We supply BT40 tool holders to machining centres that feed coolant through the spindle, and we keep running short of the part that connects holder to drawbar.
We need a hollow pull stud: it screws into the small end of the holder, the drawbar grips it, and coolant passes through it to the tool.

1. Volume: 8,000 a year.
2. Holder: M16 x 2 right-hand tapped hole, 28 mm deep from the end face. The first 6 mm are a 17 H7 counterbore, its mouth chamfered 0.3 to 0.8 mm. The flat end face is 25 mm across; nothing may stand outside it.
3. Gripper: MAS 403 P40T-I, 45°. Knob 15 mm and neck 10 mm across; outer edge of the shoulder 28 ± 0.1 mm and top 35 ± 0.1 mm above the holder's end face. The closed fingers need the neck clear from 13 mm above that face.
4. Pull: 14 kN in service, with the joint to the holder staying closed. It must take 35 kN once without permanent stretch.
5. Life: at least 8,000 tool changes. The fingers slide over the knob at each change, and the drawbar knocks on its top to release the holder.
6. Coolant: water-based, up to 70 bar. At 20 l/min the stud may lose no more than 10 bar. None may leak past the stud onto the holder's taper.
7. Speed: up to 12,000 rpm, without the holder needing to be rebalanced.
8. Fitting: our fitters use a 19 mm stud socket or open spanner and a torque wrench set to 70 N·m. A worn stud must come out the same way.
9. Surroundings: wet with coolant in use, and stored on a shelf before that. It must not rust in either place.
10. Maker: a turning and grinding shop. Its lathes have no driven tools, so any face that isn't round needs a separate set-up.

The designer's answer:

**What pulls on the stud**

The stud is a bolt, a handle and a pipe in one. Three loads matter.

- Drawbar: 14 kN at every tool change, 35 kN once.
- Tightening: 70 N·m on M16 with a friction factor of 0.2 gives 70 / (0.2 × 0.016) = 22 kN of preload.
- Coolant: 70 bar on the 17 mm counterbore gives 7 × 227 = 1.6 kN.

Pull and coolant add up to 15.6 kN, which is less than the preload, so the joint stays closed at that friction. A drier thread or seat gives less preload.

The gripper fixes the knob and the outside of the neck. The holder fixes the thread and the counterbore. I still have to choose the bore, the seal, the wrench faces, the steel and the shape between neck and thread.

**Bore, seal and wrench faces**

| Choice | Option | Result |
| --- | --- | --- |
| Bore | 3 mm | 20 l/min runs at 47 m/s and loses about 17 bar: fails |
| | **4 mm** | 27 m/s, about 5 bar; neck section 66 mm² |
| | 5 mm | Also passes, but the neck falls to 59 mm² for flow that nobody asked for |
| Seal | O-ring of 1.5 mm cord in the end face | A 2 mm groove outside the 18.6 mm chamfer takes the seat out to 22.6 mm, so the flange must grow towards its 25 mm limit to bear outside it |
| | **The same O-ring round the pilot** | The end face stays whole for the preload |
| Wrench | Key in the top of the knob | The fitters' 19 mm tools can't turn it, and 70 N·m through the neck is 366 MPa of shear |
| | Hexagon on the flange | Works, but has six faces to mill |
| | **Two flats on the flange** | Two faces to mill, opposite each other for balance |

The pressure loss is taken as 1.5 velocity heads for inlet, friction and outlet.

**A neck that is hard outside and tough inside**

The neck is the weakest section: 10 mm outside and 4 mm inside, or 66 mm². It carries 14,000 / 66 = 212 MPa in service and 530 MPa at 35 kN.

The fingers slide on the knob, so its skin must be hard. The neck is loaded at every change, so its core must be tough. A steel hardened right through gives only one of the two. I choose 20MnCr5, carburized to about 58 HRC on a core of 35 to 40 HRC. The case is 0.5 to 0.6 mm deep, at most a fifth of the 3 mm wall, and enters from outside only. With a 0.5 mm case, 51 of the 66 mm² stay tough. Bore, nose, thread and relief are painted with stop-off before carburizing.

The 45° shoulder meets the neck in a 1 mm radius. That leaves a cone from 10.6 to 15 mm across, with 89 mm² facing the pull. Fingers that bear all round would press on it with 158 MPa. Above the shoulder come a 3 mm band and a 4 mm lead-in cone at 30° to the axis, which spreads the fingers.

At its lower end the neck steps out to a 10.5 mm foot, and a 4 mm fillet runs from there into the flange. The step lets the grinding wheel stop without touching the fillet. It ends about 11.5 mm above the seat, below the fingers' 13 mm.

**A flange that seats on a narrow ring**

The flange is 23 mm across at its collar. Its seat is relieved inside 19 mm, which clears the largest permitted chamfer on the counterbore (18.6 mm across). The edge radius ends it at 21.4 mm. The ring between has 76 mm², so the preload presses on it with 290 MPa.

The flats are 18.9 mm apart, which gives a 19 mm spanner 0.1 mm of play. They stop 1.8 mm above the seat, so the seat remains a full ring. Their tops are chamfered to guide the socket.

Pilot and seat meet in an undercut with a 0.5 mm radius, 0.9 mm wide and about 0.25 mm deep. It gives the grinding wheel's corner somewhere to run out and keeps the stud off the counterbore's edge.

**Keeping 70 bar off the taper**

Coolant creeping back along the thread meets a nitrile O-ring, 14 x 1.5, on the pilot. The groove's root is 14.6 mm across, which stretches the ring 4% and thins its cord to about 1.47 mm. The gap to the 17 mm counterbore is 1.2 mm, so the squeeze is 18%. The groove is 2 mm wide and the ring fills about three quarters of it, leaving room to swell.

The root's corners have a 0.5 mm radius because the preload passes through them. The groove's edges are broken by 0.25 mm so that they don't cut the ring. On the groove's root a ring of nominal size is about 17.5 mm across, so the smallest permitted chamfer, 17.6 mm at the mouth, only just leads it in. With the thickest usual cord, 1.58 mm, it is about 17.7 mm across, and the mouth's edge can nick it. Before release this needs a cord of closer tolerance or a deeper groove with the squeeze worked out again, then an entry test.

**Thread and relief**

The M16 x 2 thread has 12 mm of full crest. At its root that gives about 420 mm² in shear, or 83 MPa at 35 kN. A 13 mm relief lets the threading tool run out before the pilot. Its section is 120 mm². Even if the full 35 kN added to the preload, it would carry 57,000 / 120 = 475 MPa. The nose is also 13 mm across, under the thread's root, so it enters the hole freely and lines the thread up.

**How 8,000 a year are made**

| Piece | Material | Process | What it asks of the shape |
| --- | --- | --- | --- |
| Stud | 20MnCr5 | Turned from bar in two chuckings, flats milled, tumbled, case-hardened, blackened, ground between centres | Flange is the largest diameter; flats open to the top; radii at loaded roots; a run-out for each wheel |
| O-ring | Nitrile | Bought | A stock size and a groove to suit |

Cold heading is out: the neck lies between a larger knob and a larger flange, and a header with solid dies can't form that.

The bore is 15 diameters long, so it is drilled half from each end. Both mouths are countersunk to 6 mm at 60°. They lead the coolant in and out, and they are also the centres on which knob, neck, pilot and seat are ground. All four therefore share one axis.

Black oxide adds no thickness to allow for on the thread. It also brings in none of the hydrogen that plating can, which matters in hard steel. It goes on before grinding, so the working faces end up bright and rely on oil.

**Assembly and fitting**

1. Wash the stud, blow out the bore, check for cracks, and gauge thread, pilot and the heights of shoulder and top.
2. Put a thin sleeve over the thread, grease the O-ring and slide it from the nose into its groove.
3. Oil and pack, with a slip that says to scrap the stud after 8,000 tool changes.

The fitter screws the stud in by hand until the flange seats, then tightens it to 70 N·m.

**Check against the brief**

| Need | Verdict |
| --- | --- |
| 1. 8,000 a year | Suits bar turning; hours not costed |
| 2. Holder | Sizes met: 25 mm deep in the 28 mm hole, pilot ends 5.5 mm down in the 6 mm counterbore, 23 mm across against 25 mm; O-ring's entry at the smallest chamfer still open |
| 3. Gripper | Met in nominal size: 15, 10, 28 and 35 mm, neck clear from 11.5 mm; heights to be gauged |
| 4. Pull | Service: 15.6 kN against 22 kN of preload at a friction factor of 0.2; the preload varies with friction, so to be tested. 35 kN: nominal stress is 530 MPa against a core yield of some 850 MPa; to be tested |
| 5. 8,000 changes | To be tested |
| 6. Coolant | Loss met by estimate, about 5 bar; tightness at 70 bar to be tested. The stud has no seal towards the drawbar: the buyer must say whether the drawbar brings one, and where it bears |
| 7. 12,000 rpm | Flats are opposite; balance in the holder to be tested |
| 8. Fitting | Size met: 18.9 mm flats for the 19 mm tools, both to fit and to remove; wear of the flats at 70 N·m and loosening of a worn stud to be tested |
| 9. Rust | To be tested; ground and blackened faces both depend on oil, which coolant washes off. If they rust, the stud needs a thin coating after grinding that protects without oil and brings in no hydrogen |
| 10. Maker | Met: only the flats need a milling set-up |

**Weak spots**

- The undercut and the radius under the knob concentrate stress, and I haven't calculated their peaks at 35 kN. They must be worked out before release, and the result confirmed by a pull test.
- Overtightening swells the holder's taper, so the torque wrench isn't optional.
- The stud is a wear part. Users must look for dents on the shoulder and cracks at the neck, and replace a nicked O-ring. A crack that they miss can let the holder go at 12,000 rpm, so each stud is scrapped after 8,000 tool changes even if it looks sound. That is the shortest life the brief allows, and before release a fatigue test must show that the stud outlasts it with a margin.
- The stop-off paint decides whether bore and thread stay tough, so the hardener needs it as a written order.

design.py (build123d, millimetres) builds the pieces and their assembly, and ends with product, the parts list, where each made piece names the folder of its shop programs. Its other words: bodies: what moves as one, the first standing still; order: each copy with the way it comes from, and how far; part_of: the larger machine; yearly: how many are made in a year; spec: the ratings, loads, sizes and flows of such a product.

FILE: design.py
"""Hollow through-coolant pull stud, BT40, 45 degrees, with an O-ring on its pilot."""
from math import radians, tan

from build123d import *


# Heights count from the nose. The seat bears on the holder's small end.
LENGTH = 60
SEAT_Z = 25

# Thread: ISO metric M16 x 2, class 6g, right hand
THREAD_D = 16
PITCH = 2
THREAD_ANGLE = 60
THREAD_TURNS = 8
CREST_D = THREAD_D - 0.04
ROOT_D = 13.5
ROOT_WIDTH = 0.35
CORE_D = 13  # nose and relief, just under the root
NOSE_LENGTH = 2.5
NOSE_R = 0.4
RELIEF_Z = 17.5
RELIEF_R = 0.8

# Pilot: MAS 403 BT40, h7 in the holder's counterbore of 17
PILOT_D = 17 - 0.01
PILOT_Z = 19.5
PILOT_CHAMFER = 0.5

# Undercut in pilot and seat: it clears the holder's mouth and the grinding wheel's corner
UNDERCUT_WIDTH = 0.9  # along the pilot
UNDERCUT_ANGLE = 50  # to the pilot
UNDERCUT_SLOPE = 3  # to the seat
UNDERCUT_R = 0.5
SEAT_D = 19  # the seat bears from here outward

# Seal: O-ring 14 x 1.5, stretched 4% and squeezed 18% by the counterbore
CORD = 1.5
GROOVE_Z = 22.4
GROOVE_WIDTH = 2
GROOVE_D = 14.6
GROOVE_R = 0.5  # the root carries the thread's preload
GROOVE_CHAMFER = 0.25

# Flange: MAS 403 BT40 collar of 23, flats for a 19 spanner
COLLAR_D = 23
COLLAR_TOP_Z = 27
COLLAR_ANGLE = 40
COLLAR_TOP_R = 0.5
COLLAR_R = 0.8
FLANGE_D = 22.4
FLANGE_TOP_Z = 30.9
FLANGE_SLOPE = 5
RIM_R = 1
ACROSS_FLATS = 19 - 0.1
FLAT_FLOOR_Z = 26.8
FLAT_TOP_Z = 30.4
FLAT_R = 0.5

# Neck: ground down to a step on its foot
NECK_D = 10
FOOT_D = 10.5
FOOT_TOP_Z = 36
FOOT_R = 4
STEP_ANGLE = 45
STEP_R = 0.5

# Knob: MAS 403 P40T-I, for a 45 degree gripper
KNOB_D = 15
SHOULDER_Z = SEAT_Z + 28
SHOULDER_ANGLE = 45
SHOULDER_R = 1
BAND_HEIGHT = 3
LEAD_ANGLE = 30
TOP_R = 0.8

# Coolant passage: its two mouths are the centres on which the stud is ground
BORE_D = 4  # straight through
CENTRE_D = 6  # the same in the nose
CENTRE_ANGLE = 60

THREAD_CHAMFER = (CREST_D - CORE_D) / 2
PILOT_TOP_Z = SEAT_Z - UNDERCUT_WIDTH
RAMP, DISH = tan(radians(UNDERCUT_ANGLE)), tan(radians(UNDERCUT_SLOPE))
UNDERCUT_Z = PILOT_TOP_Z + (UNDERCUT_WIDTH + (SEAT_D - PILOT_D) / 2 * DISH) / (1 - RAMP * DISH)  # where its flanks meet
UNDERCUT_D = PILOT_D - 2 * (UNDERCUT_Z - PILOT_TOP_Z) * RAMP
COLLAR_EDGE_Z = COLLAR_TOP_Z - (COLLAR_D - FLANGE_D) / 2 / tan(radians(COLLAR_ANGLE))
FOOT_Z = FLANGE_TOP_Z + (FLANGE_D - FOOT_D) / 2 * tan(radians(FLANGE_SLOPE))
NECK_Z = FOOT_TOP_Z + (FOOT_D - NECK_D) / 2 / tan(radians(STEP_ANGLE))
NECK_TOP_Z = SHOULDER_Z - (KNOB_D - NECK_D) / 2 / tan(radians(SHOULDER_ANGLE))
BAND_TOP_Z = SHOULDER_Z + BAND_HEIGHT
TOP_D = KNOB_D - 2 * (LENGTH - BAND_TOP_Z) * tan(radians(LEAD_ANGLE))

# Turned outline from nose to top. Each corner: diameter, height, radius of its blend.
OUTLINE = {
    "nose": (CORE_D, 0, NOSE_R),
    "nose top": (CORE_D, NOSE_LENGTH, 0),
    "thread start": (CREST_D, NOSE_LENGTH + THREAD_CHAMFER, 0),
    "thread end": (CREST_D, RELIEF_Z - THREAD_CHAMFER, 0),
    "relief": (CORE_D, RELIEF_Z, RELIEF_R),
    "relief top": (CORE_D, PILOT_Z, RELIEF_R),
    "pilot end": (PILOT_D - 2 * PILOT_CHAMFER, PILOT_Z, 0),
    "pilot": (PILOT_D, PILOT_Z + PILOT_CHAMFER, 0),
    "pilot top": (PILOT_D, PILOT_TOP_Z, 0),
    "undercut": (UNDERCUT_D, UNDERCUT_Z, UNDERCUT_R),
    "seat": (SEAT_D, SEAT_Z, 0),
    "seat edge": (COLLAR_D, SEAT_Z, COLLAR_R),
    "collar": (COLLAR_D, COLLAR_EDGE_Z, COLLAR_TOP_R),
    "collar top": (FLANGE_D, COLLAR_TOP_Z, COLLAR_TOP_R),
    "rim": (FLANGE_D, FLANGE_TOP_Z, RIM_R),
    "foot": (FOOT_D, FOOT_Z, FOOT_R),
    "foot top": (FOOT_D, FOOT_TOP_Z, 0),
    "neck": (NECK_D, NECK_Z, STEP_R),
    "neck top": (NECK_D, NECK_TOP_Z, SHOULDER_R),
    "shoulder": (KNOB_D, SHOULDER_Z, 0),
    "band top": (KNOB_D, BAND_TOP_Z, 0),
    "top": (TOP_D, LENGTH, TOP_R),
}


def thread_groove():
    """One turn of the thread's groove."""
    root, outer = ROOT_D / 2, THREAD_D / 2
    narrow = ROOT_WIDTH / 2
    wide = narrow + (outer - root) * tan(radians(THREAD_ANGLE / 2))
    with BuildPart() as turn:
        with BuildLine():
            helix = Helix(pitch=PITCH, height=PITCH, radius=root)
        with BuildSketch(Plane.XZ):
            Polygon((root, -narrow), (outer, -wide), (outer, wide), (root, narrow), align=None)
        sweep(path=helix, is_frenet=True)
    return turn.part


def make_stud():
    turn = thread_groove()
    with BuildPart() as stud:
        # Turned body
        with BuildSketch(Plane.XZ) as section:
            Polygon((0, 0), *[(d / 2, z) for d, z, _ in OUTLINE.values()], (0, LENGTH), align=None)
            for d, z, radius in OUTLINE.values():
                if radius:
                    fillet(section.vertices().sort_by_distance((d / 2, z))[0], radius)
        revolve(axis=Axis.Z)

        # Seal groove, its edges broken so that they don't cut the ring
        with BuildSketch(Plane.XZ) as groove:
            with Locations((GROOVE_D / 2, GROOVE_Z)):
                Rectangle((PILOT_D - GROOVE_D) / 2, GROOVE_WIDTH, align=(Align.MIN, Align.CENTER))
            fillet(groove.vertices().group_by(Axis.X)[0], GROOVE_R)
        revolve(axis=Axis.Z, mode=Mode.SUBTRACT)
        lips = stud.edges(Select.LAST).filter_by(GeomType.CIRCLE).group_by(SortBy.RADIUS)[-1]
        chamfer(lips, GROOVE_CHAMFER)

        # Coolant bore, with a centre at each end
        with Locations(Plane.XY.offset(LENGTH), Plane.YX):
            CounterSinkHole(BORE_D / 2, CENTRE_D / 2, counter_sink_angle=CENTRE_ANGLE)

        # Two spanner flats, each with a round root and a chamfered top edge
        x = ACROSS_FLATS / 2
        run = COLLAR_D / 2 - x
        with BuildSketch(Plane.XZ) as flat:
            Polygon((x, FLAT_TOP_Z), (x, FLAT_FLOOR_Z), (x + run, FLAT_FLOOR_Z),
                    (x + run, FLAT_TOP_Z + run), (x - run, FLAT_TOP_Z + run), align=None)
            fillet(flat.vertices().sort_by_distance((x, FLAT_FLOOR_Z))[0], FLAT_R)
            mirror(about=Plane.YZ)
        extrude(amount=COLLAR_D / 2, both=True, mode=Mode.SUBTRACT)

        # Thread, running out into nose and relief
        with Locations(*[(0, 0, PITCH * (n + 1)) for n in range(THREAD_TURNS)]):
            add(turn, mode=Mode.SUBTRACT)
    return stud.part


def make_o_ring():
    """As fitted, stretched onto the groove's root."""
    with BuildPart() as o_ring:
        Torus((GROOVE_D + CORD) / 2, CORD / 2)
    return o_ring.part


if __name__ == "__main__":
    assembly = Compound(children=[
        Location((0, 0, 0)) * make_stud(),  # Stud-1
        Location((0, 0, GROOVE_Z)) * make_o_ring(),  # O-ring-1
    ])

product = {
    "name": "Through-coolant pull stud, BT40, 45 degrees",
    "yearly": 8000,
    "part_of": "BT40 tool holder of a machining centre",
    "pieces": {
        "Stud": {
            "folder": "stud",
            "material": "case-hardening steel 20MnCr5",
            "finish": "blackened steel",  # knob, neck, pilot and seat are ground bright
            "threads": [{"male": True, "d": THREAD_D, "pitch": PITCH, "from": [0, 0, NOSE_LENGTH], "to": [0, 0, RELIEF_Z]}],
        },
        "O-ring": {"bought": "ORING 14x1.5", "material": "rubber NBR", "finish": "black rubber"},
    },
    "bodies": {"stud": ["Stud-1", "O-ring-1"]},
    "order": [
        {"put": ["Stud-1"]},
        {"put": ["O-ring-1"], "from": [0, 0, -1], "travel": SEAT_Z},
    ],
    "spec": {
        "size": [COLLAR_D, COLLAR_D, LENGTH],
        "grams": 70,
        "mates": [["Stud-1", "BT40 pull stud"], ["Stud-1", "M16"]],
        "loads": [
            {"on": "Stud-1", "newtons": 14000, "way": [0, 0, 1], "at": [0, 0, SHOULDER_Z]},  # drawbar pull, all round the shoulder
            {"in": "Stud-1", "bar": 70},
        ],
        "flows": [{"of": "coolant", "bar": 70, "in": [0, 0, LENGTH - 2], "out": [0, 0, 2], "bore": BORE_D}],
    },
}
